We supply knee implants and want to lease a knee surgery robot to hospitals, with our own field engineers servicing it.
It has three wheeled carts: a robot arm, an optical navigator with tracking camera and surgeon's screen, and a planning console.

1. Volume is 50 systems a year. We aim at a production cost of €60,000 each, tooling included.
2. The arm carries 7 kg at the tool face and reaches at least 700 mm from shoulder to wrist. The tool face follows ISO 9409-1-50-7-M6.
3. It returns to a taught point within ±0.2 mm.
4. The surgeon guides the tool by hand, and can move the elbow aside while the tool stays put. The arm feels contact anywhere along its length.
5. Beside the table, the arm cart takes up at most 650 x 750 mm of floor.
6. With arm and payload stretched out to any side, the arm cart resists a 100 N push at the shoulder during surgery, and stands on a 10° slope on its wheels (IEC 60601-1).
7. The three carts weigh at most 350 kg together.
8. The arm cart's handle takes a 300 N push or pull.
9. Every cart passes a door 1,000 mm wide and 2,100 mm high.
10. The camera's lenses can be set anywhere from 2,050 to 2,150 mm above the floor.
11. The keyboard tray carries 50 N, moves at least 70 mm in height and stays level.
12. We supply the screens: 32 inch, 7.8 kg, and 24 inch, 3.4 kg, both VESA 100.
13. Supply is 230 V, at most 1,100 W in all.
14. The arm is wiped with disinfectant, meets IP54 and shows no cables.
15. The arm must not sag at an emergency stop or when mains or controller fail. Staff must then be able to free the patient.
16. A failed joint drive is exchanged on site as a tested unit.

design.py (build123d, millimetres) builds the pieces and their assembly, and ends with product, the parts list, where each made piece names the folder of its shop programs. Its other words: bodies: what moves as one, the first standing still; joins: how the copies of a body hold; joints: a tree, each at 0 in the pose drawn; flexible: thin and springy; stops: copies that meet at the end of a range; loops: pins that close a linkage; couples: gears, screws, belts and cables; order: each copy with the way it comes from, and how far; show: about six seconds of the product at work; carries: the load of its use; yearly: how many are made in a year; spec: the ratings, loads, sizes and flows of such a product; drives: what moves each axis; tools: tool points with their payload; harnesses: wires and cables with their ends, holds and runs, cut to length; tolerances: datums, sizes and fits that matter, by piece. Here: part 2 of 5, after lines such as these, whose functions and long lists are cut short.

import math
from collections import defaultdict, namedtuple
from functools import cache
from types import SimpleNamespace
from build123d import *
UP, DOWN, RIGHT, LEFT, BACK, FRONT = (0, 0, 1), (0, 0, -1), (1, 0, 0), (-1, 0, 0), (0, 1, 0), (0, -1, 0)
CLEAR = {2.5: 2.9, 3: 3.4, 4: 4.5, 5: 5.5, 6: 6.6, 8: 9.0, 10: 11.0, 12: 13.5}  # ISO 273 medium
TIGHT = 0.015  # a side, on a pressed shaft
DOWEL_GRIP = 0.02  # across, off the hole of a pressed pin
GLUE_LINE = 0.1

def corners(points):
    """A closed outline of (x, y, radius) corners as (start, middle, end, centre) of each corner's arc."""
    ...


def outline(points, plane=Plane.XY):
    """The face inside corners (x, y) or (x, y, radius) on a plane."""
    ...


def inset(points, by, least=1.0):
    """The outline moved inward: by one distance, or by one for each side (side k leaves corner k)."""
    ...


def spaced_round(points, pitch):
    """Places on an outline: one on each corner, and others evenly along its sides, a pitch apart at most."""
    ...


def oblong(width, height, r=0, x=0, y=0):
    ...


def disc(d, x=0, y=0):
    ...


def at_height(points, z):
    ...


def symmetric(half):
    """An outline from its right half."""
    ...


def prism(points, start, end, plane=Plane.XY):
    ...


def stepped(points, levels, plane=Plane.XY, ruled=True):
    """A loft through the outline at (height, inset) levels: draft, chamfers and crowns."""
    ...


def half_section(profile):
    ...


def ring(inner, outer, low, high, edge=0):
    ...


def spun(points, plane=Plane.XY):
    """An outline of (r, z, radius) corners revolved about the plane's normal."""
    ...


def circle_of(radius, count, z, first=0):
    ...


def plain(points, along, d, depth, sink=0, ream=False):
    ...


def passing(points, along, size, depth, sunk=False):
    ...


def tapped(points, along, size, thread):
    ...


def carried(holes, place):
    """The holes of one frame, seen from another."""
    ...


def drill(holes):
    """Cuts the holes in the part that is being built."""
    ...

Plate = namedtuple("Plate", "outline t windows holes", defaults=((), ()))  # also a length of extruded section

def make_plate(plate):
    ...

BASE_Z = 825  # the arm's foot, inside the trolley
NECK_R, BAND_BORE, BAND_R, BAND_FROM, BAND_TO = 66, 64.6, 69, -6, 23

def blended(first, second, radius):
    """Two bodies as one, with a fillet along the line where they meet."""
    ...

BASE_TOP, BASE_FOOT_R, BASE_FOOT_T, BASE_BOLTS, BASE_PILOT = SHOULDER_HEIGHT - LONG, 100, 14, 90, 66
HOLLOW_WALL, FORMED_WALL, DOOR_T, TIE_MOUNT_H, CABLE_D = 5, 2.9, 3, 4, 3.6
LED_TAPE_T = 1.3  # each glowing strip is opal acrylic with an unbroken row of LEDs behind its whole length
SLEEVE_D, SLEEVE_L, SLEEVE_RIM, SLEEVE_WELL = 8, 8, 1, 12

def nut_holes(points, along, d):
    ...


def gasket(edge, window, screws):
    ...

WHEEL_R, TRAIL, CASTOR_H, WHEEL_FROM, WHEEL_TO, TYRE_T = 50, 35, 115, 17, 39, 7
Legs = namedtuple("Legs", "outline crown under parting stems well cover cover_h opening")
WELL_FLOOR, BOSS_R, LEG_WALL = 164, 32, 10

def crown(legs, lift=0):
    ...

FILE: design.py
def cover_form(legs, wall=0):
    """What the cover is drawn over; with its wall, the cover's outside."""
    low, high = legs.crown[2] - 60, legs.crown[2] + 20
    with BuildPart() as form:
        add(stepped(legs.cover, [(low, FORMED_WALL - wall), (high, FORMED_WALL + 4.5 - wall)]))
        add(crown(legs, legs.cover_h - FORMED_WALL + wall), mode=Mode.INTERSECT)
        tops = Shell([f for f in form.faces() if f.normal_at().Z > 0.9])
        fillet([e for e in tops.edges() if sum(e in f.edges() for f in tops.faces()) == 1 and e.distance_to((0, legs.crown[0], legs.crown[2])) > 1 and abs((e @ 0.3).X) > 0.01], 3.5 + 0.75 * wall)
        add(crown(legs, wall) & prism(oblong(800, 860), 60, 300))
    return form.part


def make_leg_cover(legs):
    with BuildPart() as cover:
        add(cover_form(legs, FORMED_WALL))
        add(prism(legs.cover, 100, 300), mode=Mode.INTERSECT)
        add(cover_form(legs), mode=Mode.SUBTRACT)
        add(prism(legs.opening, 100, 300), mode=Mode.SUBTRACT)
    return cover.part


# Column section with a screw port in each corner; the mast slides in it.
COLUMN_W, COLUMN_D, COLUMN_WALL, MAST_W, MAST_D = 92, 72, 3, 60, 50
COLUMN = oblong(COLUMN_W, COLUMN_D, 12)
COLUMN_SEAM_X = 32  # the two seams down its front
COLUMN_SECTION = symmetric([*((COLUMN_SEAM_X + x, y - COLUMN_D / 2, 0) for x, y in ((-0.8, 0), (0, 0.8), (0.8, 0))), *COLUMN[1:3]])
MAST, SIDE_SEAM_Y = oblong(MAST_W, MAST_D, 10), -6
PORTS = [p[:2] for p in oblong(75, 55)]
COLUMN_ROOM = symmetric([(32, -33, 1), (32, -22, 5), (43, -22, 1), (43, 22, 1), (32, 22, 5), (32, 33, 1)])


def side_seam(half):
    """The groove along each side of mast and screen post."""
    return [(half, SIDE_SEAM_Y - 0.8, 0), (half - 0.8, SIDE_SEAM_Y, 0), (half, SIDE_SEAM_Y + 0.8, 0)]


def column(length, holes=()):
    ends = tapped(at_height(PORTS, 0), UP, 6, 20) + tapped(at_height(PORTS, length), DOWN, 6, 20)
    return Plate(COLUMN_SECTION, length, [COLUMN_ROOM, *(disc(5, *p) for p in PORTS)], [*ends, *holes])


# The loop handle branches from the column's top (z = 0) and rises toward the back.
LOOP_RISE = 16
LOOP_PLANE = Plane(Pos(0, 0, 50) * Rot(LOOP_RISE, 0, 0))
LOOP = symmetric([(43, -14, 10), (47, 22, 40), (168, 128, 70), (168, 268, 70)])
LOOP_EYE = symmetric([(26, 50, 15), (142, 142, 45), (142, 240, 45)])
GRIP = symmetric([(137, 232, 42), (137, 150, 6), (155, 150, 6), (155, 257, 58)])
GRIP_BED, LOOP_WIDEST, HANDLE_SEAT = -10, -11, 44
HANDLE_SCREWS = passing(at_height(PORTS, HANDLE_SEAT), DOWN, 6, HANDLE_SEAT + 1)


def handle_casting():
    rounded = [(-19, 7), (-16, 2), (LOOP_WIDEST, 0), (9, 0.5), (16, 2.5), (19, 7)]
    with BuildPart() as handle:
        add(prism([(-36, 0), (-36, 57, 38), (80, 90), (80, 58), (36, 44, 36), (36, 0)], -60, 60, Plane.YZ))
        add(prism(oblong(COLUMN_W, 130, 12, 0, 65 - COLUMN_D / 2), 0, 120), mode=Mode.INTERSECT)
        add(stepped(LOOP, rounded, LOOP_PLANE))
        add(stepped(LOOP_EYE, [(-30, -8), *((z + 0.5 * (z == 19) - 0.5 * (z == -19), -by) for z, by in rounded)], LOOP_PLANE), mode=Mode.SUBTRACT)
        add(stepped(GRIP, [(GRIP_BED, 0), (30, -1)], LOOP_PLANE), mode=Mode.SUBTRACT)
        add(prism(inset(MAST, -1), -1, 120), mode=Mode.SUBTRACT)
        add([prism(oblong(26, 26, 5.5, 1.2 * x, y - 7.5) if y < 0 else disc(11, x, y), HANDLE_SEAT, 90) for x, y in PORTS], mode=Mode.SUBTRACT)
    return handle.part


def make_handle():
    casting = handle_casting()
    with BuildPart() as handle:
        add(casting)
        drill(HANDLE_SCREWS)
    return handle.part


def make_handle_grip():
    with BuildPart() as grip:
        add(stepped(GRIP, [(GRIP_BED, 0.1), (20, 0.8), (25, 2.5), (27, 5)]))
    return grip.part


# Two like knuckles, a disc, an M10 bolt and a lock nut make each tilting joint; a hardened pin in an arc slot ends its travel
# Disc springs under the bolt's head keep the friction as the bronze wears, and a PTFE-lined washer keeps the motion from the bolt.
# The heavy pair gives 2.5 kN and 7 N m, against the navigator screen's 5.4; the light pair 1 kN and 3 N m, against 1.7 of camera or console screen.
DISC_SPRING = {"Heavy disc spring": (1.25, 1.4), "Light disc spring": (0.9, 1.05)}  # thickness and fitted height; free, they stand 1.75 and 1.45
THRUST_T, WASHER_T, NUT_WASHER_T = 1.5, 2, 1.6
KNUCKLE_R, KNUCKLE_REACH, KNUCKLE_T, FRICTION_T, NUT_WELL, NUT_SEAT = 20, 22, 22, 2, 23, 6
TILT, TILT_PIN_R, PIN_D, PIN_L, PIN_SEAT, SLOT_W, SLOT_DEPTH = 13, 15.5, 5, 20, 14, 6, 4.5
PIVOT_HOLE = plain([(0, 0, 0)], UP, 10.1, KNUCKLE_T + 1, ream=True)
KNUCKLE_SCREWS, ACCESS_D = (-14, 14), 11.5
KNUCKLE_X = (FRICTION_T + KNUCKLE_T) / 2  # its screws, off the cart's middle
FRICTION_DISC = Plate(disc(2 * KNUCKLE_R - 1), FRICTION_T, holes=plain([(0, 0, FRICTION_T)], DOWN, 10.4, 3) + plain([(TILT_PIN_R, 0, FRICTION_T)], DOWN, PIN_D + 0.3, 3))


def disc_spring(name):
    t, high = DISC_SPRING[name]
    return [(5.1, high - t), (5.6, high - t), (9.5, 0), (10, 0), (10, t), (9.5, t), (5.6, high), (5.1, high)], []


def pin_hole(radius, angle, centre=(0, 0, 0)):
    return plain([Vector(centre) + circle_of(radius, 1, 0, angle)[0]], UP, PIN_D - DOWEL_GRIP, PIN_SEAT, ream=True)


def stop_arc(radius=TILT_PIN_R, middle=180, swing=TILT):
    """Start, middle and end of the slot in which the pin swings so far each way."""
    half = swing - math.degrees((SLOT_W - PIN_D) / 2 / radius)
    return [circle_of(radius, 1, 0, middle + k * half)[0][:2] for k in (-1, 0, 1)]


def stop_slot(arc, z=0):
    with BuildPart() as slot:
        with BuildSketch(Plane.XY.offset(z)):
            SlotArc(Edge.make_three_point_arc(*arc), SLOT_W)
        extrude(amount=SLOT_DEPTH, dir=UP)
    return slot.part


def knuckle(reach=KNUCKLE_REACH, pin=0):
    return Plate([(-reach, -KNUCKLE_R, 1), (KNUCKLE_R, -KNUCKLE_R, KNUCKLE_R), (KNUCKLE_R, KNUCKLE_R, KNUCKLE_R), (-reach, KNUCKLE_R, 1)], KNUCKLE_T,
                 holes=[*PIVOT_HOLE, *pin_hole(TILT_PIN_R, pin), *tapped([(-reach, y, KNUCKLE_T / 2) for y in KNUCKLE_SCREWS], RIGHT, 6, 12.5)])


def inside_screws(y, z, along, wall=COLUMN_WALL):
    """A knuckle's screws, from within a tube whose outside is at y."""
    return passing([(-KNUCKLE_X, y - along[1] * wall, z + step) for step in KNUCKLE_SCREWS], along, 6, wall + 1)


def access_holes(screws, y, wall=COLUMN_WALL):
    """In the opposite wall; the screws' own holes are drilled through them."""
    points, along = [(h.at[0], y, h.at[2]) for h in screws], screws[0].along
    return plain(points, along, ACCESS_D, wall + 1) + passing(points, along, 6, abs(screws[0].at[1] - y) + screws[0].depth)


def hole_plug():
    r = ACCESS_D / 2
    return [(0, -0.5), (r - 1.2, -0.5), (r - 1.2, -3), (r - 0.3, -3), (r + 0.3, -1.5), (r, -1.5), (r, 0), (r + 1.2, 0), (r, 0.6), (0, 0.6)], []


def pivot_cap():
    r = NUT_WELL / 2
    return [(0, 0.5), (r - 1, 0.5), (r - 1, -4), (r - 0.3, -4), (r + 0.3, -3), (r, 0), (r + 1, 0), (r, 1.3), (0, 1.3)], []


def make_knuckle(plate, swing=TILT, rebates=()):
    slot = stop_slot(stop_arc(swing=swing))
    with BuildPart() as knuckle:
        add(make_plate(plate))
        add(slot, mode=Mode.SUBTRACT)
        drill([*plain([(0, 0, KNUCKLE_T)], DOWN, NUT_WELL, KNUCKLE_T - NUT_SEAT), *rebates])
    return knuckle.part


# Screens mount to VESA 100: four M4. A screen's back lies on z = 0 and it looks along +z.
VESA = [p[:2] for p in oblong(100, 100)]
VESA_PLATE = Plate(oblong(118, 118, 9), 6, holes=passing(at_height(VESA, 0), UP, 4, 7) + passing([(KNUCKLE_X, y, 6) for y in KNUCKLE_SCREWS], DOWN, 6, 7, sunk=True))
Screen = namedtuple("Screen", "w h depth rim glass_w glass_h glass_y port_x plug")
# The mouths of the bought units' sockets: width, height, depth
SOCKET = {"C13": (26, 18, 17), "RJ45": (12, 7, 13), "USB-C": (12.5, 7, 7), "pluggable 5.08 3": (17, 16, 8), **{f"Micro-Fit 2x{k}": (3 * k + 1.5, 7.5, 6) for k in range(1, 8)}}


def socket_mouth(plug, plane):
    width, height, depth = SOCKET[plug]
    pins = [prism(oblong(2, 4, 0, x, y), -depth, -2, plane) for x, y in ((-7, -2), (0, 2), (7, -2)) if plug == "C13"]
    mouth = prism(oblong(width, height), -depth, 5, plane)
    return mouth - pins if pins else mouth


def screen_port(screen):
    return Plane((screen.port_x, 5 - 0.31 * screen.h, 14), RIGHT, FRONT)


def display_of(screen):
    return oblong(screen.glass_w, screen.glass_h, 1, 0, screen.glass_y)


def make_screen(screen):
    with BuildPart() as case:
        add(prism(oblong(screen.w, screen.h, 5), screen.depth - screen.rim, screen.depth))
        add(stepped(oblong(0.6 * screen.w, 0.62 * screen.h, 30), [(0, 14), (screen.depth - screen.rim, 0)]))
        add([prism(inset(display_of(screen), -1.2), screen.depth - 2, screen.depth), socket_mouth(screen.plug, screen_port(screen))], mode=Mode.SUBTRACT)
        drill(plain(at_height(VESA, 0), UP, 4, 10))
    return case.part


def make_screen_glass(screen):
    with BuildPart() as glass:
        add(prism(display_of(screen), screen.depth - 2, screen.depth))
    return glass.part


# Bought electrical units stand on two feet; sizes (width, depth, height, sockets on top by name: plug, x, y)
def unit_screws(size):
    return passing([(x, y * (size[1] / 2 + 8), 2) for x in (-size[0] / 4, size[0] / 4) for y in (-1, 1)], DOWN, 5, 3)


def make_unit(size):
    width, depth, height, ports = size
    with BuildPart() as unit:
        add(prism(oblong(width, depth, 5), 0, height))
        add(prism(oblong(width / 2 + 14, depth + 30, 3), 0, 2))
        add([socket_mouth(plug, Plane((x, y, height), RIGHT, UP)) for plug, x, y in ports.values()], mode=Mode.SUBTRACT)
        drill(unit_screws(size))
    return unit.part


def unit_threads(units, z, depth):
    return [hole for size, place in units for h in carried(unit_screws(size), place) for hole in tapped([(*h.at[:2], z)], DOWN, 5, depth)]


# Panel parts have a flange on z = 0, two M3 screws and their body behind the panel: (width, height, depth, screw pitch)
INLET, DATA_SOCKET = (28, 48, 38, 58), (20, 24, 30, 34)  # IEC 60320 C14, RJ45
LINK_SOCKET, SAW_SOCKET, PEDAL_SOCKET = (22, 40, 30, 50), (26, 26, 30, 36), (16, 16, 24, 26)  # no plug fits another's socket
INLET_TABS = {"L": (-7, -12), "N": (7, -12), "PE": (0, 12)}


def panel_screws(size):
    return passing([(0, y * size[3] / 2, 3) for y in (-1, 1)], DOWN, 3, 4)


def make_panel_part(size):
    width, height, depth, pitch = size
    with BuildPart() as part:
        add(prism(oblong(width, height, 2), -depth, 0))
        add(prism(oblong(width + 6, pitch + 9, 4), 0, 3))
        for mouth in [disc(width - 7), oblong(2, 4, 0, 0, width / 2 - 4)] if width == height else [oblong(width - 5, height / 2, 2)]:
            add(prism(mouth, -12, 3), mode=Mode.SUBTRACT)
        if size == INLET:
            add([prism(oblong(4.8, 0.8, 0, *tab), -depth - 7, -depth) for tab in INLET_TABS.values()])
        if size == DATA_SOCKET:
            add(socket_mouth("RJ45", Plane((0, 0, -depth), RIGHT, DOWN)), mode=Mode.SUBTRACT)
        drill(panel_screws(size))
    return part.part


FAN_W, FAN_T, FAN_BORE, FAN_PITCH = 80, 25, 76, 71.5  # the standard 80 mm frame


def fan_screws(z, depth, x=0, y=0):
    return passing(at_height(oblong(FAN_PITCH, FAN_PITCH, 0, x, y), z), DOWN, 4, depth + 1)


def make_fan():
    with BuildPart() as fan:
        with BuildSketch():
            RectangleRounded(FAN_W, FAN_W, 4)
            Circle(FAN_BORE / 2, mode=Mode.SUBTRACT)
            Circle(16)
            with PolarLocations(27, 4, 45):
                Rectangle(24, 2)
        extrude(amount=-FAN_T)
        drill(fan_screws(0, FAN_T))
    return fan.part


def panel(edge, t, parts, fan, windows, holes):
    """A sheet with a window and two threads for each (size, x, y) of its parts, and slots as the finger guard of the fan at (x, y)."""
    guard = [oblong(2 * round(math.sqrt((FAN_BORE / 2) ** 2 - y * y)), 4.5, 2, fan[0], fan[1] + y) for y in range(-32, 33, 8)]
    return Plate(edge, t, [*(oblong(size[0] + 0.6, size[1] + 0.6, 2, x, y) for size, x, y in parts), *guard, *windows],
                 [*holes, *fan_screws(t, t, *fan), *(hole for size, x, y in parts for h in panel_screws(size) for hole in tapped([(x, y + h.at[1], t)], DOWN, 3, t + 1.5))])


def wall_grommet(wall):
    """Split, for a 20 mm hole, with a lip on each side of the wall; it grips a slim data cable."""
    return [(CABLE_D / 2, -3, 0.5), (8, -3), (8, -wall - 1.2), (10, -wall - 1.2), (10.8, -wall), (10.3, -wall), (10.3, 0), (12, 0), (11, 1.5), (CABLE_D / 2, 1.5, 0.5)], []


def make_tie_mount():
    with BuildPart() as mount:
        add([prism(oblong(13, 13, 1), 0, 1.2), prism(oblong(8, 5), 1.2, TIE_MOUNT_H)])
        add(prism(oblong(3.2, 6), 1.2, 2.6), mode=Mode.SUBTRACT)
    return mount.part


# ================================================================ arm trolley (the product's origin is under A1)
TROLLEY_STEMS = [(x, y) for x in (-166, 166) for y in (-132, 264)]
CHASSIS_T, BALLAST_T, ARM_PLATE_T, TUBE = 12, 20, 15, 30
CHASSIS_TOP = CASTOR_H + CHASSIS_T
STACK_COUNT = 5  # plates of 16 kg: with the two under the chassis, the trolley is estimated to stand at 10 degrees with arm and payload stretched out to any side
UNIT_Z = CHASSIS_TOP + STACK_COUNT * BALLAST_T
POSTS = [(x, y) for x in (-120, 120) for y in (-92, 92)]
POST = Plate(oblong(TUBE, TUBE, 4), BASE_Z - ARM_PLATE_T - CHASSIS_TOP, [oblong(TUBE - 6, TUBE - 6, 1)], plain([(0, TUBE / 2, 40)], FRONT, 4, 5))
RAIL = Plate(oblong(20, 40, 3), 2 * POSTS[-1][1] - TUBE, [oblong(16, 36, 1)], plain([(0, -20, 40)], BACK, 4, 4))
CROSS_RAIL = RAIL._replace(t=2 * POSTS[-1][0] - TUBE)
RAIL_Z = 600
TRANSFORMER = (190, 72, 190, {"in": ("pluggable 5.08 3", 70, -10), "out": ("pluggable 5.08 3", 35, 10)})
CONTROLLER = (120, 160, 340, {"mains": ("C13", 25, 0), "arm": ("Micro-Fit 2x7", -35, -40), "tool": ("Micro-Fit 2x4", -8, 62), "door": ("Micro-Fit 2x6", 35, 62), "data": ("RJ45", -44, 60),
                              "right light": ("Micro-Fit 2x1", 48, -50), "left light": ("Micro-Fit 2x1", 28, -50), "deck": ("Micro-Fit 2x5", -25, 15), "feet": ("Micro-Fit 2x2", 50, 36)})
BACKUP = (70, 160, 230, {"in": ("C13", 0, -55), "out": ("pluggable 5.08 3", 10, 0), "remote": ("Micro-Fit 2x1", 0, 60), "brakes": ("Micro-Fit 2x1", -24, 30), "jacks": ("Micro-Fit 2x1", 24, 70)})
TOOL_DRIVER = (90, 40, 110, {"in": ("Micro-Fit 2x4", -12, -8), "out": ("Micro-Fit 2x3", 28, -8)})
JACK_CONTROL = (90, 40, 50, {"right": ("Micro-Fit 2x6", 30, -10), "left": ("Micro-Fit 2x6", -30, 10), "supply": ("Micro-Fit 2x1", 4, -10), "command": ("Micro-Fit 2x2", -24, -10),
                             "key": ("Micro-Fit 2x1", 0, 10)})
TROLLEY_UNITS = [(TRANSFORMER, Pos(0, -19, UNIT_Z)), (CONTROLLER, Pos(-38, 130, UNIT_Z)), (BACKUP, Pos(63, 130, UNIT_Z)), (TOOL_DRIVER, Pos(-72, 262, UNIT_Z)), (JACK_CONTROL, Pos(72, 262, UNIT_Z))]
HOOD_BOLTS = [(x, y) for y in (48, 208) for x in (-172, 172)]  # the front two pass through the ballast
BALLAST_BOLTS = [(x, y) for x in (-60, 60) for y in (-20, 200)]
STACK_BOLTS = symmetric([(80, -90), (130, 308)])
# Six jacks, just outside the circles of the castors' pedals, take the trolley off its tyres for surgery; raised, their feet lie in the ballast
# Each runs down until its sensor feels the floor, which may lie 10 higher or lower; then all lift 4 together and are trimmed to even loads.
# With arm and payload stretched out to any side, the centre of mass stays 90 inside the feet.
JACKS = {"front": (0, -96, 0), "right front": (150, -6, 90), "right rear": (150, 138, 90), "rear": (0, 304, 180), "left rear": (-150, 138, 270), "left front": (-150, -6, 270)}  # x, y, turn
JACK_R, JACK_TUBE_R, JACK_MOTOR_R, JACK_H, JACK_FLANGE, JACK_STROKE, JACK_GUIDE = 22, 17.5, 14, 190, 6, 110, 10
JACK_SCREWS = passing(at_height(oblong(42, 36), JACK_FLANGE), DOWN, 5, JACK_FLANGE + 1)
JACK_PLACES = [Pos(x, y, CHASSIS_TOP) * Rot(0, 0, turn) for x, y, turn in JACKS.values()]
JACK_HOLES = [disc(2 * JACK_R + 1, x, y) for x, y, _ in JACKS.values()]
TROLLEY_EARTHS, DOOR_EARTH = [(side * x, y, UNIT_Z) for x, y in ((130, 215), (145, 245)) for side in (1, -1)], (95, 310)
CHASSIS = Plate(oblong(374, 498, 20, 0, 96), CHASSIS_T, JACK_HOLES,
                holes=[*tapped([(*h.at[:2], CHASSIS_T) for place in JACK_PLACES for h in carried(JACK_SCREWS, place)], DOWN, 5, CHASSIS_T + 2),
                       *tapped(at_height(TROLLEY_STEMS, CHASSIS_T), DOWN, 12, 16), *tapped(at_height(BALLAST_BOLTS, CHASSIS_T), DOWN, 8, 15),
                       *tapped(at_height(STACK_BOLTS, CHASSIS_T), DOWN, 10, 15), *passing(at_height(HOOD_BOLTS, 0), UP, 8, CHASSIS_T + 1)])
BALLAST_SCREWS, BALLAST_PASSAGES = (passing(at_height(points, 0), UP, 8, BALLAST_T + 1) for points in (BALLAST_BOLTS, HOOD_BOLTS[:2]))
BALLAST = Plate(symmetric([(86, -150, 10), (86, -52, 50), (187, -52, 20), (187, 184, 20), (86, 184, 50), (86, 345, 10)]), BALLAST_T, [inset(hole, -1) for hole in JACK_HOLES],
                BALLAST_SCREWS + BALLAST_PASSAGES)
# The plate under it is cut back further, as the castors' wheels turn at its height; the heads of the hood's front bolts lie in its wide holes.
LOWER_BALLAST = BALLAST._replace(outline=symmetric([(74, -150, 10), (74, -40, 50), (187, -40, 20), (187, 172, 20), (74, 172, 50), (74, 345, 10)]),
                                 holes=BALLAST_SCREWS + plain(at_height(HOOD_BOLTS[:2], 0), UP, 16, BALLAST_T + 1))
STACK_PLATE = Plate(symmetric([(41, -70, 6), (41, -119, 6), (103, -119, 10), (103, 111, 10), (124, 111, 10), (124, 190, 10), (155, 190, 10), (155, 327, 20), (41, 327, 6), (41, 278, 6)]), BALLAST_T,
                    holes=passing(at_height(STACK_BOLTS, BALLAST_T), DOWN, 10, BALLAST_T + 1))
UNIT_DECK = STACK_PLATE._replace(holes=[*STACK_PLATE.holes, *unit_threads(TROLLEY_UNITS, BALLAST_T, 11), *tapped(at_height(TROLLEY_EARTHS, BALLAST_T), DOWN, 4, 10)])
ARM_PLATE = Plate(oblong(288, 228, 12), ARM_PLATE_T, [disc(110)],
                  [*tapped(circle_of(BASE_BOLTS, 4, ARM_PLATE_T, 45), DOWN, 8, 18), *plain(circle_of(BASE_BOLTS, 2, ARM_PLATE_T), DOWN, 6 - DOWEL_GRIP, ARM_PLATE_T + 1, ream=True)])


def make_jack():
    top = JACK_GUIDE + JACK_STROKE + 10
    with BuildPart() as jack:
        add(prism(oblong(52, 46, 5), 0, JACK_FLANGE))
        for r, height in ((JACK_R, JACK_FLANGE), (JACK_TUBE_R, top + 5), (JACK_MOTOR_R, JACK_H)):
            revolve(half_section(ring(0, r, -CHASSIS_T, height, 1)), Axis.Z)
        add(spun([(0, -CHASSIS_T), (12.55, -CHASSIS_T), (12.55, JACK_GUIDE), (15.05, JACK_GUIDE), (15.05, top), (0, top)]), mode=Mode.SUBTRACT)
        drill(JACK_SCREWS)
    return jack.part


def jack_foot():
    sole, piston = -CHASSIS_T - BALLAST_T, JACK_GUIDE + JACK_STROKE
    return [(0, sole), (JACK_R - 1, sole, 2), (JACK_R - 1, sole + 12, 2), (12.5, sole + 12), (12.5, piston), (15, piston), (15, piston + 10), (0, piston + 10)], []


# The hood is lofted across the cart through its side view (y, z, radius), which shrinks by CROWN toward the leaning sides.
SIDE_X, SIDE_LEAN, PANEL_T = 199, 3.3, 3
HOOD = [(-236, CHASSIS_TOP, 115), (-219, 520, 3000), (-186, 880, 90), (215, 930, 20), (215, 835, 25), (132, 765, 60), (142, 703, 30), (314, 660, 40), (377, CHASSIS_TOP, 14)]
CROWN = [22, 22, 8, 0, 0, 0, 0, 0, 0]
COLLAR_R, COLLAR_TOP, COLLAR_BLEND, HOOD_EDGE = 108, 965, 24, 9
# Behind each side panel, a screwed guard on a gasket shuts the service window in a recess of the hood
SIDE_RECESS, RECESS_DEPTH, GUARD_PITCH = [(-31, 262, 45), (28, 555, 60), (125, 675, 45), (274, 636, 45), (320, 228, 45)], 8, 170  # its slant passes the handle lugs as the hood is lowered
SIDE_WINDOW, WINDOW_MIDDLE = inset(SIDE_RECESS, 25), (160, 450)
GUARD_SCREWS = spaced_round(inset(SIDE_RECESS, 16), GUARD_PITCH)
FLOOR_WINDOW = symmetric([(158, -122, 20), (158, -58, 8), (177, -58, 8), (177, 28, 8), (158, 28, 8), (158, 104, 8), (177, 104, 8), (177, 190, 8), (158, 190, 8), (158, 330, 20)])
DOOR_PLANE = Plane((0, *HOOD[-1][:2]), LEFT, (0, HOOD[-2][1] - HOOD[-1][1], HOOD[-1][0] - HOOD[-2][0]))
DOOR_WINDOW = oblong(230, 400, 15, 0, 275)
DOOR_EDGE = oblong(280, 446, 15, 0, 275)
DOOR_SCREWS = [*((x, y) for x in (-128, 128) for y in (85, 275, 465)), (0, 64), (0, 486)]
INSET_SLOT = oblong(42, 130, 21, 0, 191)
COLLAR_HOLE, COLLAR_FLAT = disc(2 * BAND_R + 8), 83
INSET_PLANE = Plane((0, *HOOD[1][:2]), RIGHT, (0, HOOD[1][1] - HOOD[2][1], HOOD[2][0] - HOOD[1][0]))
FRONT_INSET = Plate(oblong(36, 88, 18, 0, 208.5), 6)
LUG_BOSSES = [(-55, 785), (55, 785)]  # here the side frames, and with them the handle, are bolted to the steel frame
FRAME_BOSSES = [*LUG_BOSSES, (-140, 270), (-125, 520), (150, 865), (60, 175), (280, 168)]
PANEL_STUDS, STUD_HOLE = [(95, 735), (295, 600), (340, 225), (40, 237), (-14, 500)], 9
LUG_TOP = BASE_Z - ARM_PLATE_T + 1.6  # along the leaning side
LUG_WASHER_T = 1
HANDLE_LUG = Plate(symmetric([(70, 762, 8), (70, LUG_TOP, 1)]), 8, [oblong(8, 24, 4, *at) for at in LUG_BOSSES])  # the slots take the moulding's scatter of 1%
DECK_PLANE = Plane((0, *HOOD[3][:2]), RIGHT, (0, HOOD[2][1] - HOOD[3][1], HOOD[3][0] - HOOD[2][0]))
STOP_PLANE = Plane(DECK_PLANE.location * Pos(0, -50))
KEYPAD_PLANE = Plane(DECK_PLANE.location * Pos(105, -72, -4) * Rot(0, 5, 0))  # on the deck's crown
KEYPAD_STUDS = [(0, y, 0) for y in (-32, 32)]
LED_BAR_PLACE, LED_BAR_LEAD, LED_BAR_T = Pos(-7, 473) * Rot(0, 0, 78.5), -132, 1  # on the hood's side, in a slot of the panel
LED_BAR, LED_BAR_SCREWS = oblong(300, 8, 2), [(-145, 0), (145, 0)]


def side_plane(part):
    """Upright in the middle (0), leaning at the right (1) and the left (-1); its x is the cart's y."""
    lean = math.radians(SIDE_LEAN * part)
    return Plane((SIDE_X * part, 0, CHASSIS_TOP * (1 - math.cos(lean))), BACK, (math.cos(lean), 0, math.sin(lean)))


def recess_plane(side):
    return side_plane(side).offset(-RECESS_DEPTH * side)


def led_bar_plane(side):
    return Plane(side_plane(side).location * LED_BAR_PLACE * Rot(90 - 90 * side, 0, 0))


@cache
def hood_skin(wall=0):
    stations = ((-1, 1), (-0.8, 0.54), (-0.45, 0.15), (0, 0), (0.45, 0.15), (0.8, 0.54), (1, 1))
    with BuildPart() as body:
        add(Solid.make_loft([outline(inset(HOOD, [wall + shrink * c for c in CROWN]), side_plane(part)).outer_wire() for part, shrink in stations]))
        for side in (1, -1) if wall else ():
            split(bisect_by=side_plane(side).offset(-wall * side), keep=Keep.BOTTOM if side > 0 else Keep.TOP)
        fillet([e for e in body.edges() if abs(e.center().X) > 100], HOOD_EDGE - wall)
        for side in (1, -1):
            add(stepped(SIDE_RECESS, [(-side * (depth + wall), depth - 0.4 * wall) for depth in (RECESS_DEPTH, -1)], side_plane(side)), mode=Mode.SUBTRACT)
    collar = spun([(0, 840), (COLLAR_R + 12 - wall, 840), (COLLAR_R - 0.9 * wall, COLLAR_TOP - 6 - 0.85 * wall, 11 - wall), (COLLAR_FLAT, COLLAR_TOP - wall), (0, COLLAR_TOP - wall)], Plane((0, 0, 0), BACK, UP))
    return blended(body.part.solid(), collar, COLLAR_BLEND + wall)


def frame_screws(side):
    return carried(plain(at_height(FRAME_BOSSES, -HOLLOW_WALL * side), (0, 0, side), SLEEVE_D, HOLLOW_WALL + 1), side_plane(side))


DOOR_NUTS = carried(nut_holes(at_height(DOOR_SCREWS, 0), DOWN, 4), DOOR_PLANE)
TRIM_HOLES = [*carried(plain([(0, 0, 0)], DOWN, 22.5, HOLLOW_WALL + 1), STOP_PLANE), *carried(plain([(0, 0, 0), *KEYPAD_STUDS], DOWN, 5, HOLLOW_WALL + 1), KEYPAD_PLANE),
              *(h for side in (1, -1) for h in carried(plain(at_height(PANEL_STUDS, 0), (0, 0, -side), STUD_HOLE, HOLLOW_WALL + 1), side_plane(side))),
              *(h for side in (1, -1) for h in carried(nut_holes(at_height(GUARD_SCREWS, 0), (0, 0, -side), 4), recess_plane(side))),
              *(h for side in (1, -1) for h in carried(plain(at_height(LED_BAR_SCREWS, 0), DOWN, 1.7, HOLLOW_WALL + 1) + plain([(LED_BAR_LEAD, 0, 0)], DOWN, 5, HOLLOW_WALL + 1), led_bar_plane(side)))]
HOOD_HOLES = [*nut_holes(at_height(HOOD_BOLTS, CHASSIS_TOP), UP, 8), *DOOR_NUTS,
              *(h for side in (1, -1) for h in carried(plain(at_height(FRAME_BOSSES, 0), (0, 0, -side), SLEEVE_D, HOLLOW_WALL + 1), side_plane(side)))]


def make_hood():
    with BuildPart() as hood:
        add(hood_skin())
        add(hood_skin(HOLLOW_WALL), mode=Mode.SUBTRACT)
        add([*(prism(SIDE_WINDOW, -8, 8, recess_plane(side)) for side in (1, -1)), prism(FLOOR_WINDOW, CHASSIS_TOP - 1, CHASSIS_TOP + 9), prism(DOOR_WINDOW, -8, 1, DOOR_PLANE),
             prism(INSET_SLOT, -8, 2, INSET_PLANE), prism(COLLAR_HOLE, COLLAR_TOP - 10, COLLAR_TOP + 5)], mode=Mode.SUBTRACT)
        drill(HOOD_HOLES + TRIM_HOLES)
    return hood.part


CUP_DEPTH, BRIDGE_T = 15, 3  # the cup's rim lies on the hood, and a bridge behind the wall draws it in
CUP_SCREWS = carried(plain([(0, y, -CUP_DEPTH - BRIDGE_T) for y in (140, 242)], UP, 3.2, BRIDGE_T + 1), INSET_PLANE)


def make_inset_cup():
    with BuildPart() as cup:
        add([prism(inset(INSET_SLOT, 0.4), -CUP_DEPTH, 0, INSET_PLANE), prism(inset(INSET_SLOT, -1.5), 0, 1, INSET_PLANE)])
        add(prism(inset(INSET_SLOT, 2.5), -FRONT_INSET.t, 1, INSET_PLANE), mode=Mode.SUBTRACT)
        drill([h._replace(d=2.3, depth=BRIDGE_T + 7.8) for h in CUP_SCREWS])
    return cup.part


def make_inset_bridge():
    low, high, back = INSET_SLOT[0][1], INSET_SLOT[-1][1], -CUP_DEPTH - BRIDGE_T
    with BuildPart() as bridge:
        add(prism(symmetric([(7, low - 9, 3), (7, high + 9, 3)]), back, -HOLLOW_WALL, INSET_PLANE))
        add(prism(symmetric([(8, low - 1), (8, high + 1)]), -CUP_DEPTH, 0, INSET_PLANE), mode=Mode.SUBTRACT)
        drill(CUP_SCREWS)
    return bridge.part


LIGHT_STRIP = Plate([(-55, 318, 2), (-14, 318, 12), (16, 500, 800), (46, 640, 4), (17, 642, 2), (-22, 500, 800)], 6)
GRIP_BOLTS = [(245, 908), (285, 914)]

# The silver frame sweeps from the skirt up the front edge into a horn of the rear handle.
FRAME = [(-206, 130, 95), (-190, 520, 3000), (-158, 868, 66), (335, 946, 22), (385, 872, 15), (40, 750, 170), (-25, 500, 800), (-72, 238, 62), (390, 190, 9), (372, 130, 22)]
FRAME_H, FRAME_FACET = 17, [44, 44, 22, 8, 6, 6, 6, 6, 6, 26]
FRAME_POCKET = [(-172, 152, 70), (-157, 520, 3000), (-129, 850, 45), (328, 931, 12), (366, 877, 9), (27, 762, 185), (-40, 503, 800), (-90, 224, 75), (368, 179, 8), (360, 152, 8)]
FRAME_REVEAL, REVEAL_DEPTH = [(282, 845, 2), (32.5, 757, 179), (5, 650, 2), (-1, 652, 2), (27.5, 761.5, 185), (280, 851, 2)], 2  # a groove carries the light's line on along the horn
FRAME_HOLES = tapped(at_height(FRAME_BOSSES + GRIP_BOLTS, 0), UP, 5, 10)
FRAME_LINER = Plate(inset(FRAME, 1), PANEL_T, holes=plain(at_height(FRAME_BOSSES + GRIP_BOLTS, PANEL_T), DOWN, SLEEVE_D, 4))
# The white field within the frame is trim, and pulls off its studs; the guard behind it takes a key.
SIDE_PANEL = Plate(inset([(130, 782, 2), *FRAME[5:8], (360, 193, 2), *inset(HOOD, HOOD_EDGE)[7:5:-1]], 1.2), PANEL_T,
                   [[(*tuple((LED_BAR_PLACE * Pos(x, y)).position)[:2], r) for x, y, r in inset(LED_BAR, -1.5)]])
SIDE_GUARD = Plate(inset(SIDE_RECESS, 7.5), PANEL_T, holes=plain(at_height(GUARD_SCREWS, PANEL_T), DOWN, CLEAR[4], PANEL_T + 1))
GUARD_GASKET = gasket(inset(SIDE_RECESS, 8.5), SIDE_WINDOW, GUARD_SCREWS)


def make_led_bar():
    """Potted; its leads leave through a rubber stub that plugs the hood's hole."""
    with BuildPart() as bar:
        add([prism(LED_BAR, 0, LED_BAR_T), prism(oblong(282, 6, 2), 0, 2.4), prism(disc(4.9, LED_BAR_LEAD), -HOLLOW_WALL - 1, 0)])
        drill(plain(at_height(LED_BAR_SCREWS, LED_BAR_T), DOWN, 2.4, LED_BAR_T + 1))
    return bar.part


def panel_stud():
    return [(0, 0), (4, 0), (4, 1), (1.5, 1.5), (1.5, 5), (2.5, 6), (2.5, 7), (1, 9), (0, 9)], []


def stud_socket():
    """Blind, so that it seals its hole."""
    r = STUD_HOLE / 2 + 0.1
    return [(2.6, 2), (r, 2, 0.4), (r, HOLLOW_WALL), (r + 2, HOLLOW_WALL), (r + 2, 7, 0.5), (4, 7), (4, 10.5, 0.5), (0, 10.5), (0, 9.3), (2.6, 9.3), (2.6, 6), (1.6, 5), (1.6, 3.5)], []


def frame_skin():
    with BuildPart() as skin:
        add(stepped(FRAME, [(0, 0), (5, 0.3), (12, [0.4 * f for f in FRAME_FACET]), (FRAME_H, FRAME_FACET)]))
        add(stepped(FRAME_REVEAL, [(FRAME_H - REVEAL_DEPTH, 1), (FRAME_H + REVEAL_DEPTH, -1)]), mode=Mode.SUBTRACT)
    return skin.part.solid()


def frame_room():
    with BuildPart() as room:
        add(stepped(FRAME_POCKET, [(0, 0), (7, 1), (11, 7)]))
        with Locations(*FRAME_BOSSES, *GRIP_BOLTS):
            add(spun([(0, 0), (7, 0), (8.5, 12), (0, 12)]), mode=Mode.SUBTRACT)
    return room.part


def make_side_frame(side):
    with BuildPart() as frame:
        add(frame_skin())
        add(frame_room(), mode=Mode.SUBTRACT)
        drill(FRAME_HOLES)
        if side < 0:
            mirror(about=Plane.XY, mode=Mode.REPLACE)
    return frame.part


GRIP_PLANE = Plane((0, 222, 907), RIGHT, (0, -math.sin(math.radians(9)), math.cos(math.radians(9))))


def grip_screws(side):
    return carried(plain(at_height(GRIP_BOLTS, (PANEL_T - SLEEVE_L) * side), (0, 0, side), SLEEVE_D, SLEEVE_L), side_plane(side))


def make_trolley_grip():
    with BuildPart() as grip:
        add(stepped(symmetric([(126, 80, 25), (126, 0, 8), (170, 0, 8), (170, 114, 8)]), [(-17, 7), (-14, 2), (-8, 0), (15, 0), (21, 2), (24, 7)], GRIP_PLANE))
        for side in (1, -1):
            add(prism(oblong(400, 400, 0, 280, 900), 0, 60 * side, side_plane(side)), mode=Mode.SUBTRACT)
            drill([h._replace(along=tuple(-Vector(h.along)), d=SLEEVE_WELL, depth=36) for h in grip_screws(side)])
            drill(grip_screws(side))
    return grip.part


POWER_SWITCH, RESCUE_SWITCH, DOOR_FAN = (0, 435), (-60, 435), (0, 330)
DOOR_PARTS = [(INLET, -75, 240), (DATA_SOCKET, 80, 260), (SAW_SOCKET, 25, 255), (PEDAL_SOCKET, -25, 255)]
# Two cowls, open downward, shed what runs down the door past the fan's slots, the sockets and the vents
COWL, COWL_HALF, COWL_WALL, COWL_FEET = [(0, 0), (92, 0), (80, 22, 8), (0, 22)], 100, 2.5, (98, 286)
COWL_BOSSES = [(x, y) for x in (-95, 95) for y in (42, 74)]
COWL_SCREWS = plain([(x, foot + y, 0) for foot in COWL_FEET for x, y in COWL_BOSSES], UP, 3.2, DOOR_T + 1)

REAR_DOOR = panel(DOOR_EDGE, DOOR_T, DOOR_PARTS, DOOR_FAN, [oblong(110, 4, 2, 0, 110 + 9 * k) for k in range(9)],
                  [*passing(at_height(DOOR_SCREWS, DOOR_T), DOWN, 4, DOOR_T + 1), *plain(at_height([POWER_SWITCH, RESCUE_SWITCH], DOOR_T), DOWN, 22.3, DOOR_T + 1), *COWL_SCREWS])
DOOR_GASKET = gasket(inset(DOOR_EDGE, 0.5), inset(DOOR_WINDOW, -2), DOOR_SCREWS)


def make_cowl():
    with BuildPart() as cowl:
        add(prism(COWL, -COWL_HALF, COWL_HALF, Plane.YZ))
        add(prism(inset(COWL, [-1, COWL_WALL, COWL_WALL, -1]), COWL_WALL - COWL_HALF, COWL_HALF - COWL_WALL, Plane.YZ), mode=Mode.SUBTRACT)
        with BuildSketch():
            with Locations(*COWL_BOSSES):
                Circle(4)
        extrude(amount=11)
        drill(plain(at_height(COWL_BOSSES, 0), UP, 2.3, 8))
    return cowl.part


def power_switch():
    return [(0, -42), (10, -42), (10, -12), (11, -12), (11, 0), (14, 0), (14, 4, 1), (9.5, 4), (9.5, 3), (0, 3)], []


def make_key_switch():
    with BuildPart() as switch:
        revolve(half_section(power_switch()[0]), Axis.Z)
        add(prism(oblong(2, 8), -12, 4), mode=Mode.SUBTRACT)
    return switch.part


def make_keypad():
    """Feet down, feet up, reset, and guiding by hand for as long as it is held."""
    with BuildPart() as keypad:
        add([prism(oblong(22, 88, 5), 0, 1.2), prism(disc(4), -6, 0), *(prism(disc(4, x, y), -12, 0) for x, y, _ in KEYPAD_STUDS)])
        with BuildSketch():
            with GridLocations(0, 21, 1, 4):
                RectangleRounded(15, 15, 3)
        extrude(amount=2.5)
    return keypad.part


def stop_button():
    return [(0, -42), (10, -42), (10, -12), (11, -12), (11, 0), (15, 0), (15, 9, 1), (9, 9), (9, 16), (20, 16, 1), (20, 27, 5), (0, 29)], []


# ================================================================ navigator (its origin is under the column)
NAVIGATOR = Pos(-1138, 16, 0) * Rot(0, 0, 15.5)
NAV_FRONT = [(100, -178, 45), (224, -385, 35), (283, -347, 35), (150, -110, 150)]
NAV_LEGS = Legs(symmetric([*NAV_FRONT, (150, 130, 120), (383, 280, 35), (342, 340, 35), (90, 181, 120)]), (-40, 170, 214, 0.17), 153, 154,
                [(side * x, y) for side in (-1, 1) for x, y in ((232, -335), (332, 290))], oblong(270, 326, 50, 0, 0),
                symmetric([*NAV_FRONT, (150, 178, 40)]), 14, oblong(110, 90, 15))
NAV_COLUMN_TOP, MAST_FOOT, MAST_TOP, MAST_TRAVEL = 893, 705, 2126, 200
NAV_BALLAST_BOLTS = [(-80, 0), (80, 0)]
NAV_BALLAST = Plate(inset(NAV_LEGS.well, 4), 20, [oblong(100, 80, 12)], passing(at_height(NAV_BALLAST_BOLTS, 20), DOWN, 8, 21))
NAV_COLUMN_SCREWS = passing(at_height(PORTS, NAV_LEGS.under), UP, 6, 14)
SPRING_AT = (0, -10)
NAV_BASE_HOLES = [*NAV_COLUMN_SCREWS, *tapped(at_height(NAV_BALLAST_BOLTS, NAV_LEGS.under), UP, 8, 14), *passing([(*SPRING_AT, NAV_LEGS.under)], UP, 8, 14)]
LINK_SOCKET_Z = 450
NAV_COLUMN = column(NAV_COLUMN_TOP - WELL_FLOOR, tapped([(0, COLUMN_D / 2, LINK_SOCKET_Z - WELL_FLOOR + z * LINK_SOCKET[3] / 2) for z in (-1, 1)], FRONT, 3, 4.5))
NAV_COLUMN_WINDOW = oblong(LINK_SOCKET[0] + 2, LINK_SOCKET[1] + 2, 3.5, 0, LINK_SOCKET_Z - WELL_FLOOR)
NAV_LIGHT_Z, NAV_LED_Z, BED_DEPTH, GROOVE_DEPTH = 655, 484, 0.5, 2
NAV_LIGHT, NAV_TAPE = Plate(oblong(10, 360, 5, 0, NAV_LIGHT_Z), 2), Plate(oblong(5, 350, 0, 0, NAV_LIGHT_Z), LED_TAPE_T)
NAV_LIGHT_BED, NAV_TAPE_GROOVE = oblong(10.2, 360.2, 5.1, 0, NAV_LIGHT_Z - WELL_FLOOR), oblong(6.4, 355, 3.2, 0, NAV_LIGHT_Z - WELL_FLOOR)
NAV_LED_HOLE = plain([(0, -COLUMN_D / 2, NAV_LED_Z - WELL_FLOOR)], BACK, 5.4, 5)
HUB_CAP_TOP = 300


def make_nav_column():
    with BuildPart() as tube:
        add(make_plate(NAV_COLUMN))
        add([prism(NAV_COLUMN_WINDOW, -COLUMN_D, -30, Plane.XZ), prism(NAV_LIGHT_BED, COLUMN_D / 2 - BED_DEPTH, COLUMN_D, Plane.XZ),
             prism(NAV_TAPE_GROOVE, COLUMN_D / 2 - GROOVE_DEPTH, COLUMN_D, Plane.XZ)], mode=Mode.SUBTRACT)
        drill(NAV_LED_HOLE)
    return tube.part


def make_hub_cap():
    def tent(wall):
        rows = ((205, 250, 300, 50), (237, 246, 296, 50), (243, 228, 276, 46), (268, 108, 90, 18), (274, 100, 80, 16), (HUB_CAP_TOP + wall, 100, 80, 16))
        return Solid.make_loft([outline(inset(oblong(w, d, r), wall * 1.23), Plane.XY.offset(z - wall)).outer_wire() for z, w, d, r in rows], True)

    with BuildPart() as cap:
        add(tent(0))
        add([tent(3), crown(NAV_LEGS, NAV_LEGS.cover_h)], mode=Mode.SUBTRACT)
    return cap.part


COLUMN_RING = Plate(inset(COLUMN, -5), 6, [inset(COLUMN, -0.2)])
NAV_SCREEN, NAV_SCREEN_Z = Screen(720, 436, 65, 42, 686, 394, 0, 130, "RJ45"), 1470
MAST_WALL, CAMERA_LEAD_Z, SCREEN_LEAD_Z = 3, 2085, 1330
MAST_ROOM = inset(MAST, MAST_WALL)


def side_screws(kind, x, z, *sizes, y=0, **how):
    return [hole for side in (1, -1) for hole in kind([(side * x, side * y, z)], (-side, 0, 0), *sizes, **how)]


MAST_SCREWS = inside_screws(-MAST_D / 2, NAV_SCREEN_Z - MAST_FOOT, FRONT)
MAST_ACCESS = access_holes(MAST_SCREWS, MAST_D / 2)
MAST_CAP_Y = 9  # its screws pass the pan pin
MAST_CAP_SCREWS = side_screws(passing, MAST_W / 2, MAST_TOP - MAST_FOOT - 8, 3, 4, y=MAST_CAP_Y, sunk=True)
MAST_TUBE = Plate(symmetric([MAST[1], *side_seam(MAST_W / 2), MAST[2]]), MAST_TOP - MAST_FOOT, [MAST_ROOM],
                  [*MAST_ACCESS, *MAST_CAP_SCREWS, *side_screws(tapped, MAST_W / 2, 60, 3, 4.5),
                   *plain([(0, MAST_D / 2, CAMERA_LEAD_Z - MAST_FOOT)], FRONT, 20, 5), *plain([(0, -MAST_D / 2, SCREEN_LEAD_Z - MAST_FOOT)], BACK, 20, 5)])
SLIDER_FLOOR = 12
SLIDER_SCREWS = side_screws(passing, MAST_W / 2 + 5, 60, 3, 6)


def make_slider():
    """It carries the mast's foot in the column, on the gas spring, and stops under the handle"""
    with BuildPart() as slider:
        add(prism(inset(COLUMN_ROOM, 0.3), -SLIDER_FLOOR, NAV_COLUMN_TOP - MAST_FOOT))
        add(prism(COLUMN, 20, 155) - prism(oblong(MAST_W + 12, MAST_D + 6, 10), 20, 155), mode=Mode.SUBTRACT)
        add([prism(inset(MAST, -0.1), 0, 200), prism(oblong(44, 17, 6, 0, 12), -SLIDER_FLOOR, 0)], mode=Mode.SUBTRACT)
        drill(side_screws(plain, MAST_W / 2 + 6, 60, 6.5, 1))
        drill([*SLIDER_SCREWS, *plain([(*SPRING_AT, -SLIDER_FLOOR)], UP, 11, SLIDER_FLOOR + 1)])
    return slider.part


FRICTION_PAD = Plate(oblong(30, 70, 4), 8)  # squeezed to 7 between slider and column: two hold 75 N, and the gas spring is out of balance by 25 at most
SPRING_BODY = 290


def spring_body():
    return [(0, -23), (4, -23, 0.6), (4, 0), (9, 0, 1), (9, SPRING_BODY, 1), (4.05, SPRING_BODY), (4.05, 40), (0, 40)], []


def spring_rod():
    return ring(0, 4, 40 + MAST_TRAVEL, MAST_FOOT - WELL_FLOOR, 0.5), []


# Camera head: a cap in the mast, a pan plate on a friction disc, and a tilting joint behind the camera.
MAST_CAP_T, MAST_PLUG, PAN_T, PAN_RANGE, PAN_PIN_R, CAMERA_REACH = 5, 15, 12, 45, 22.5, 36
PAN_Z = MAST_TOP + MAST_CAP_T + FRICTION_T
MAST_CAP = Plate(MAST, MAST_CAP_T + MAST_PLUG, holes=[*plain([(0, 0, 0)], UP, 10.1, 21, ream=True), *pin_hole(PAN_PIN_R, 0), *side_screws(tapped, MAST_W / 2 - MAST_WALL, MAST_CAP_T + 8, 3, 8, y=-MAST_CAP_Y)])
PAN_DISC = FRICTION_DISC._replace(holes=FRICTION_DISC.holes[:1])
PAN_SLOT = stop_arc(PAN_PIN_R, 0, PAN_RANGE)
PAN_PLATE = Plate(oblong(64, 64, 16), PAN_T, holes=tapped([(0, 0, PAN_T)], DOWN, 10, PAN_T + 1.5) + passing([(-KNUCKLE_X, y, 0) for y in KNUCKLE_SCREWS], UP, 6, PAN_T + 1, sunk=True))


def make_mast_cap():
    with BuildPart() as cap:
        add([prism(MAST, 0, MAST_CAP_T), prism(inset(MAST_ROOM, 0.1), MAST_CAP_T, MAST_CAP.t)])
        drill(MAST_CAP.holes)
    return cap.part


def make_pan_plate():
    slot = stop_slot(PAN_SLOT)
    with BuildPart() as plate:
        add(make_plate(PAN_PLATE))
        add(slot, mode=Mode.SUBTRACT)
    return plate.part


# The camera bar's boss lies on z = 0 and it looks along +z.
CAMERA_FACE = symmetric([(0, -20, 3000), (293, -10, 12), (293, 46, 12), (0, 58, 3000)])
CAMERA_BACK, CAMERA_FRONT, CAMERA_LENSES = 28, 92, (-252, 0, 252)
LENS_Y, CAMERA_NOD = 18, 7  # the middle of its tilt looks down
CAMERA_KNUCKLE = knuckle(CAMERA_REACH, -90 - CAMERA_NOD)
CAMERA_SCREWS = passing([(KNUCKLE_X, y, 6) for y in KNUCKLE_SCREWS], DOWN, 6, 7, sunk=True)
CAMERA_THREADS = [(x, y) for x in (-32, 32) for y in (0, 30)]
CAMERA_PORT = Plane((-12, 31, 0), RIGHT, DOWN)
CAMERA_PLATE = Plate(oblong(78, 68, 6, 0, 12), 6, [oblong(18, 17, 2, -12, 31)], holes=CAMERA_SCREWS + passing(at_height(CAMERA_THREADS, 0), UP, 4, 7))
GRIP_AT = (0, -19, 54)


def make_camera():
    with BuildPart() as case:
        add(stepped(CAMERA_FACE, [(CAMERA_BACK - 6, 7), (CAMERA_BACK + 10, 0), (CAMERA_FRONT - 12, 0)]))
        add([prism(oblong(78, 54, 6, 0, 14), 0, CAMERA_BACK), prism(oblong(34, 10, 0, 0, GRIP_AT[1] + 4), GRIP_AT[2] - 16, GRIP_AT[2] + 16)])
        add(socket_mouth("RJ45", CAMERA_PORT), mode=Mode.SUBTRACT)
        drill([*plain(at_height(CAMERA_THREADS, 0), UP, 4, 10), *plain([(0, GRIP_AT[1] - 1, GRIP_AT[2])], BACK, 6, 12)])
    return case.part


def make_camera_front():
    with BuildPart() as front:
        add(stepped(CAMERA_FACE, [(CAMERA_FRONT - 12, 0), (CAMERA_FRONT - 8, 0), (CAMERA_FRONT - 6, 2)]))
        drill(plain([(x, LENS_Y, CAMERA_FRONT - 6) for x in CAMERA_LENSES], DOWN, 30, 4, sink=36))
    return front.part


AIM_SCREW = passing([(0, 0, -8)], UP, 6, 9)
AIM_WELL, AIM_LIP_Z = 11, -35  # the screw's well opens through the grip's back, under a blunt lip


def grip_sleeve():
    return ring(CLEAR[6] / 2, 5 + 3 * TIGHT, AIM_SCREW[0].at[2], 0, 0.2), []


def make_aiming_grip():
    with BuildPart() as grip:
        for z, y, w, d in ((0, 0, 30, 32), (-25, -3, 28, 28), (-65, -18, 26, 24), (-100, -38, 25, 22), (-108, -43, 17, 14)):
            with BuildSketch(Plane.XY.offset(z)):
                with Locations((0, y)):
                    RectangleRounded(w, d, 0.45 * min(w, d))
        loft()
        drill(plain([(0, 0, -100)], UP, AIM_WELL, 92))
        add(prism(oblong(AIM_WELL, AIM_WELL, 0, 0, AIM_WELL / 2), -100, AIM_LIP_Z), mode=Mode.SUBTRACT)
        drill([AIM_SCREW[0]._replace(d=10)])
    return grip.part


# ================================================================ console (its origin is midway between the castors)
CONSOLE = Pos(1107, -95, 0) * Rot(0, 0, -30.5)
CONSOLE_OUTLINE = symmetric([(105, -228, 40), (273, -336, 37), (323, -281, 37), (142, -125, 60), (142, 160, 60), (324, 274, 37), (281, 336, 37), (110, 256, 40)])
CONSOLE_WELL = oblong(252, 452, 55, 0, 14)
CONSOLE_LEGS = Legs(CONSOLE_OUTLINE, (10, 262, 188, 0.2), 150, 151, [(x, y) for x in (-270, 270) for y in (-282, 282)], CONSOLE_WELL, CONSOLE_OUTLINE, 12, oblong(160, 380, 20, 0, 15))
DECK_Z = CONSOLE_LEGS.crown[2] + CONSOLE_LEGS.cover_h
COLUMN_Y, CONSOLE_COLUMN_TOP, COLUMN_LEAD_Z = 150, 940, 540
COMPUTER = (80, 230, 280, {"24 V": ("Micro-Fit 2x1", 25, 70), "data": ("RJ45", 15, -65), "screen": ("USB-C", 28, 20)})
SUPPLY = (56, 110, 150, {"mains": ("pluggable 5.08 3", 14, 35), "24 V": ("Micro-Fit 2x3", 0, -30), "auxiliary": ("Micro-Fit 2x2", 14, -5), "light": ("Micro-Fit 2x1", 20, -44)})
NETWORK_SWITCH = (56, 70, 110, {"24 V": ("Micro-Fit 2x2", 0, 27), "computer": ("RJ45", 14, -20), "trolley": ("RJ45", 16, 10), "camera": ("RJ45", -16, 10), "screen": ("RJ45", -16, -8)})
CONSOLE_UNITS = [(COMPUTER, Pos(-34, -30, WELL_FLOOR)), (SUPPLY, Pos(44, 30, WELL_FLOOR)), (NETWORK_SWITCH, Pos(44, -100, WELL_FLOOR))]
CONSOLE_COLUMN_SCREWS = passing([(x, y + COLUMN_Y, CONSOLE_LEGS.under) for x, y in PORTS], UP, 6, 17)
HOUSING_BOLTS = [(x, y) for x in (-95, 95) for y in (-140, 170)]
UNDERTRAY_SCREWS = plain([(x, y, CONSOLE_LEGS.under - SLEEVE_L) for x in (-100, 100) for y in (-90, 120)], UP, SLEEVE_D, SLEEVE_L + 1)
CONSOLE_EARTHS, BACK_EARTH = [(x, 135, WELL_FLOOR) for x in (63, -63)], (63, 262)
CONSOLE_BASE_HOLES = [*CONSOLE_COLUMN_SCREWS, *unit_threads(CONSOLE_UNITS, WELL_FLOOR, 16), *passing(at_height(HOUSING_BOLTS, CONSOLE_LEGS.under), UP, 8, 17),
                      *tapped([(*h.at[:2], CONSOLE_LEGS.under) for h in UNDERTRAY_SCREWS], UP, 5, 16), *tapped(CONSOLE_EARTHS, DOWN, 4, 16)]
AIR_SLOTS = [oblong(24, 150, 12, x, 15) for x in (-100, 100)]  # the fan draws air from the undertray's louvres through these
GUIDE_LED = (0, -200.4)
COVER_HOLES = passing(at_height(HOUSING_BOLTS, DECK_Z), DOWN, 8, 4) + plain([(*GUIDE_LED, DECK_Z)], DOWN, 5.4, 4)
FOOT_SCREW_DROPS = (25, 45, 65, 85)  # sunk flush, so that boot and housing slide over them
FOOT_SCREWS = passing([(-KNUCKLE_X, COLUMN_D / 2, CONSOLE_COLUMN_TOP - WELL_FLOOR - z) for z in FOOT_SCREW_DROPS], FRONT, 4, 4, sunk=True)
CONSOLE_COLUMN = column(CONSOLE_COLUMN_TOP - WELL_FLOOR, [*FOOT_SCREWS, *plain([(0, -COLUMN_D / 2, COLUMN_LEAD_Z - WELL_FLOOR)], BACK, 20, 5)])


def make_console_cover():
    with BuildPart() as cover:
        add(make_leg_cover(CONSOLE_LEGS))
        drill(COVER_HOLES)
    return cover.part


def make_undertray():
    edge, top, low = oblong(264, 378, 40, 0, 15), CONSOLE_LEGS.under, 112
    with BuildPart() as tray:
        add(stepped(edge, [(low, 24), (low + 8, 13), (top, 0)]))
        add(stepped(edge, [(low + 2.5, 26), (low + 10, 15.5), (top, 3)]), mode=Mode.SUBTRACT)
        add([prism([(y, low + 11), (y + 5, low + 11), (y + 19, top - 6), (y + 14, top - 6)], -140, 140, Plane.YZ) for y in range(-125, 140, 15)], mode=Mode.SUBTRACT)  # vents
        with Locations(*(h.at[:2] for h in UNDERTRAY_SCREWS)):
            add(spun(ring(0, 8.5, low + 1, top)))
            add(spun(ring(0, SLEEVE_WELL / 2, low, top - SLEEVE_L)), mode=Mode.SUBTRACT)
        drill(UNDERTRAY_SCREWS)
    return tray.part


# The computer housing in side view (y, z, radius); each side is dished behind a rolled edge.
HOUSING = [(-203, 150, 0), (-172, 574, 72), (220, 668, 42), (234, 150, 0)]
HOUSING_HALF, BAND_HALF, BAND_T, BAND_EDGE, BAND_START, BAND_END = 122, 80, 2, 0.3, 255, 100
DISH = [(-130, 100, 0), (-106, 526, 56), (290, 650, 0), (290, 100, 0)]
COLUMN_HOLE = oblong(COLUMN_W + 6, COLUMN_D + 4, 14, 0, COLUMN_Y)
BACK_PLANE = Plane((0, *HOUSING[3][:2]), LEFT, (0, HOUSING[2][1] - HOUSING[3][1], HOUSING[3][0] - HOUSING[2][0]))
HOUSING_FLOOR = oblong(166, 380, 20, 0, 15)
BACK_WINDOW = oblong(160, 210, 10, 0, 275)
BACK_SCREWS = [(x, y) for x in (-72, 72) for y in (160, 390)]
BACK_PARTS = [(INLET, -63, 262), (DATA_SOCKET, -63, 345), (LINK_SOCKET, 63, 345)]
BACK_FAN = (0, 320)
BACK_PANEL = panel(oblong(172, 246, 8, 0, 275), DOOR_T, BACK_PARTS, BACK_FAN, [], passing(at_height(BACK_SCREWS, DOOR_T), DOWN, 4, DOOR_T + 1))
HOUSING_NUTS = nut_holes(at_height(HOUSING_BOLTS, DECK_Z), UP, 8)
BACK_NUTS = carried(nut_holes(at_height(BACK_SCREWS, 0), DOWN, 4), BACK_PLANE)


@cache
def housing_skin(wall=0):
    roll = 36
    with BuildPart() as skin:
        add(prism(inset(HOUSING, wall), wall - HOUSING_HALF, HOUSING_HALF - wall, Plane.YZ))
        fillet([e for e in skin.edges() if abs(e.center().X) > 100 and e.center().Z > 200], roll - wall)
        for side in (1, -1):
            add(stepped(DISH, [(side * (HOUSING_HALF - 8 - wall), 22 - wall / 5), (side * (HOUSING_HALF + 1 - wall), -3 - wall / 5)], Plane.YZ), mode=Mode.SUBTRACT)
        split(bisect_by=Plane.XY.offset(DECK_Z + wall))
    return skin.part.solid()


def make_housing():
    with BuildPart() as housing:
        add(housing_skin())
        add(housing_skin(HOLLOW_WALL), mode=Mode.SUBTRACT)
        add([prism(HOUSING_FLOOR, DECK_Z - 1, DECK_Z + 8), prism(COLUMN_HOLE, 600, 700), prism(BACK_WINDOW, -8, 1, BACK_PLANE)], mode=Mode.SUBTRACT)
        drill(HOUSING_NUTS + BACK_NUTS + BAND_STUDS)
    return housing.part


# A sheet with one bend along x: flat from y = -first to 0, then round a radius through an angle, then straight for second.
Bent = namedtuple("Bent", "t radius angle first second")


def after_bend(bent):
    """The frame of the second flat."""
    return Pos(0, 0, bent.t + bent.radius) * Rot(bent.angle, 0, 0) * Pos(0, 0, -bent.t - bent.radius)


def make_bent(bent):
    half = bent.first.outline[len(bent.first.outline) // 2 - 1][0]
    with BuildPart() as sheet:
        add(make_plate(bent.first))
        revolve(outline(oblong(2 * half, bent.t, 0, 0, bent.t / 2), Plane.XZ), Axis((0, 0, bent.t + bent.radius), RIGHT), bent.angle)
        add(after_bend(bent) * make_plate(bent.second))
    return sheet.part


BAND_KNEE, _, BAND_SHOULDER, _ = corners(HOUSING)[1]
BAND_RISE, BAND_SLOPE = (math.degrees(math.atan2(b[1] - a[1], b[0] - a[0])) for a, b in (HOUSING[:2], HOUSING[1:3]))
SILVER_BAND = Bent(BAND_T, HOUSING[1][2], BAND_RISE - BAND_SLOPE, Plate(symmetric([(BAND_HALF, round(BAND_START - BAND_KNEE.Y), 18), (BAND_HALF, 0)]), BAND_T),
                   Plate(symmetric([(BAND_HALF, 0), (BAND_HALF, round(BAND_END - BAND_SHOULDER.X), 6)]), BAND_T))
BAND_PLANE = Plane((0, BAND_KNEE.X, BAND_KNEE.Y), LEFT, (0, math.sin(math.radians(BAND_RISE)), -math.cos(math.radians(BAND_RISE))))
BAND_STUDS = carried(plain([(x, y, 0) for x in (-60, 60) for y in (-20, -230)], UP, 6, HOLLOW_WALL + 2), BAND_PLANE)


def make_silver_band():
    """The edges of its outer face are broken."""
    with BuildPart() as band:
        add(make_bent(SILVER_BAND))
        roll = band.faces().filter_by(GeomType.CYLINDER).sort_by(SortBy.AREA)[-1]
        folds = roll.edges().filter_by(Axis.X)
        outside = [face for face in band.faces() if any(fold in face.edges() for fold in folds)]
        chamfer([edge for face in outside for edge in face.edges() if edge not in folds], BAND_EDGE)
    return band.part


def weld_stud():
    return [(0, 0), (2.75, 0), (2.75, 1), (2, 1), (2, 12, 0.4), (0, 12)], []


GUIDE_FRONT, GUIDE_R = -199.4, 36


def round_the_front(near, far, tip=0):
    """A U round the housing's foot, between two distances from it."""
    return symmetric([(HOUSING_HALF + far, GUIDE_FRONT - far, GUIDE_R + far), (HOUSING_HALF + far, 0, tip), (HOUSING_HALF + near, 0), (HOUSING_HALF + near, GUIDE_FRONT - near, GUIDE_R + near)])


GUIDE_TAPE, LIGHT_GUIDE = Plate(round_the_front(0.6, 0.6 + LED_TAPE_T), 8), Plate(round_the_front(0.6 + LED_TAPE_T + GLUE_LINE, 7, 2), 10)


def housing_spacer():
    return ring(4.5, 9, 0, DECK_Z - FORMED_WALL - WELL_FLOOR), []


def make_column_boot():
    with BuildPart() as boot:
        add(stepped(oblong(COLUMN_W, COLUMN_D, 12, 0, COLUMN_Y), [(630, -11), (658, -6), (676, -4), (679, -2)]))
        add([prism(oblong(COLUMN_W + 0.4, COLUMN_D + 0.4, 12.2, 0, COLUMN_Y), 600, 700), prism(HOUSING, -80, 80, Plane.YZ)], mode=Mode.SUBTRACT)
    return boot.part


# Support link and level rod are a parallelogram between the column's top and the back of the leaning screen post, so the tray stays level over its 80 mm.
# A gas spring balances post, screen and tray with 25 N on it; the two friction pivots hold the rest. Sizes (y, z) run from the lower pivot.
LIFT_PIVOT, LINK_L, LINK_RISE, POST_LEAN, POST_REACH = (COLUMN_Y + 2, 1042), 138, 51, 13, 71
LIFT_MIDDLE, LIFT_SWING, BRACKET_SWING = 13, 22, 25  # the lower pin ends the travel; the upper one only keys its disc
POST_PLATE = Plate(oblong(84, 116, 6, 0, 22), 8, holes=passing([(KNUCKLE_X, y, 8) for y in KNUCKLE_SCREWS], DOWN, 6, 9))
BRACKET_REACH = POST_REACH - POST_PLATE.t
LINK_T, LAP_R = 2 * KNUCKLE_T + FRICTION_T, 33
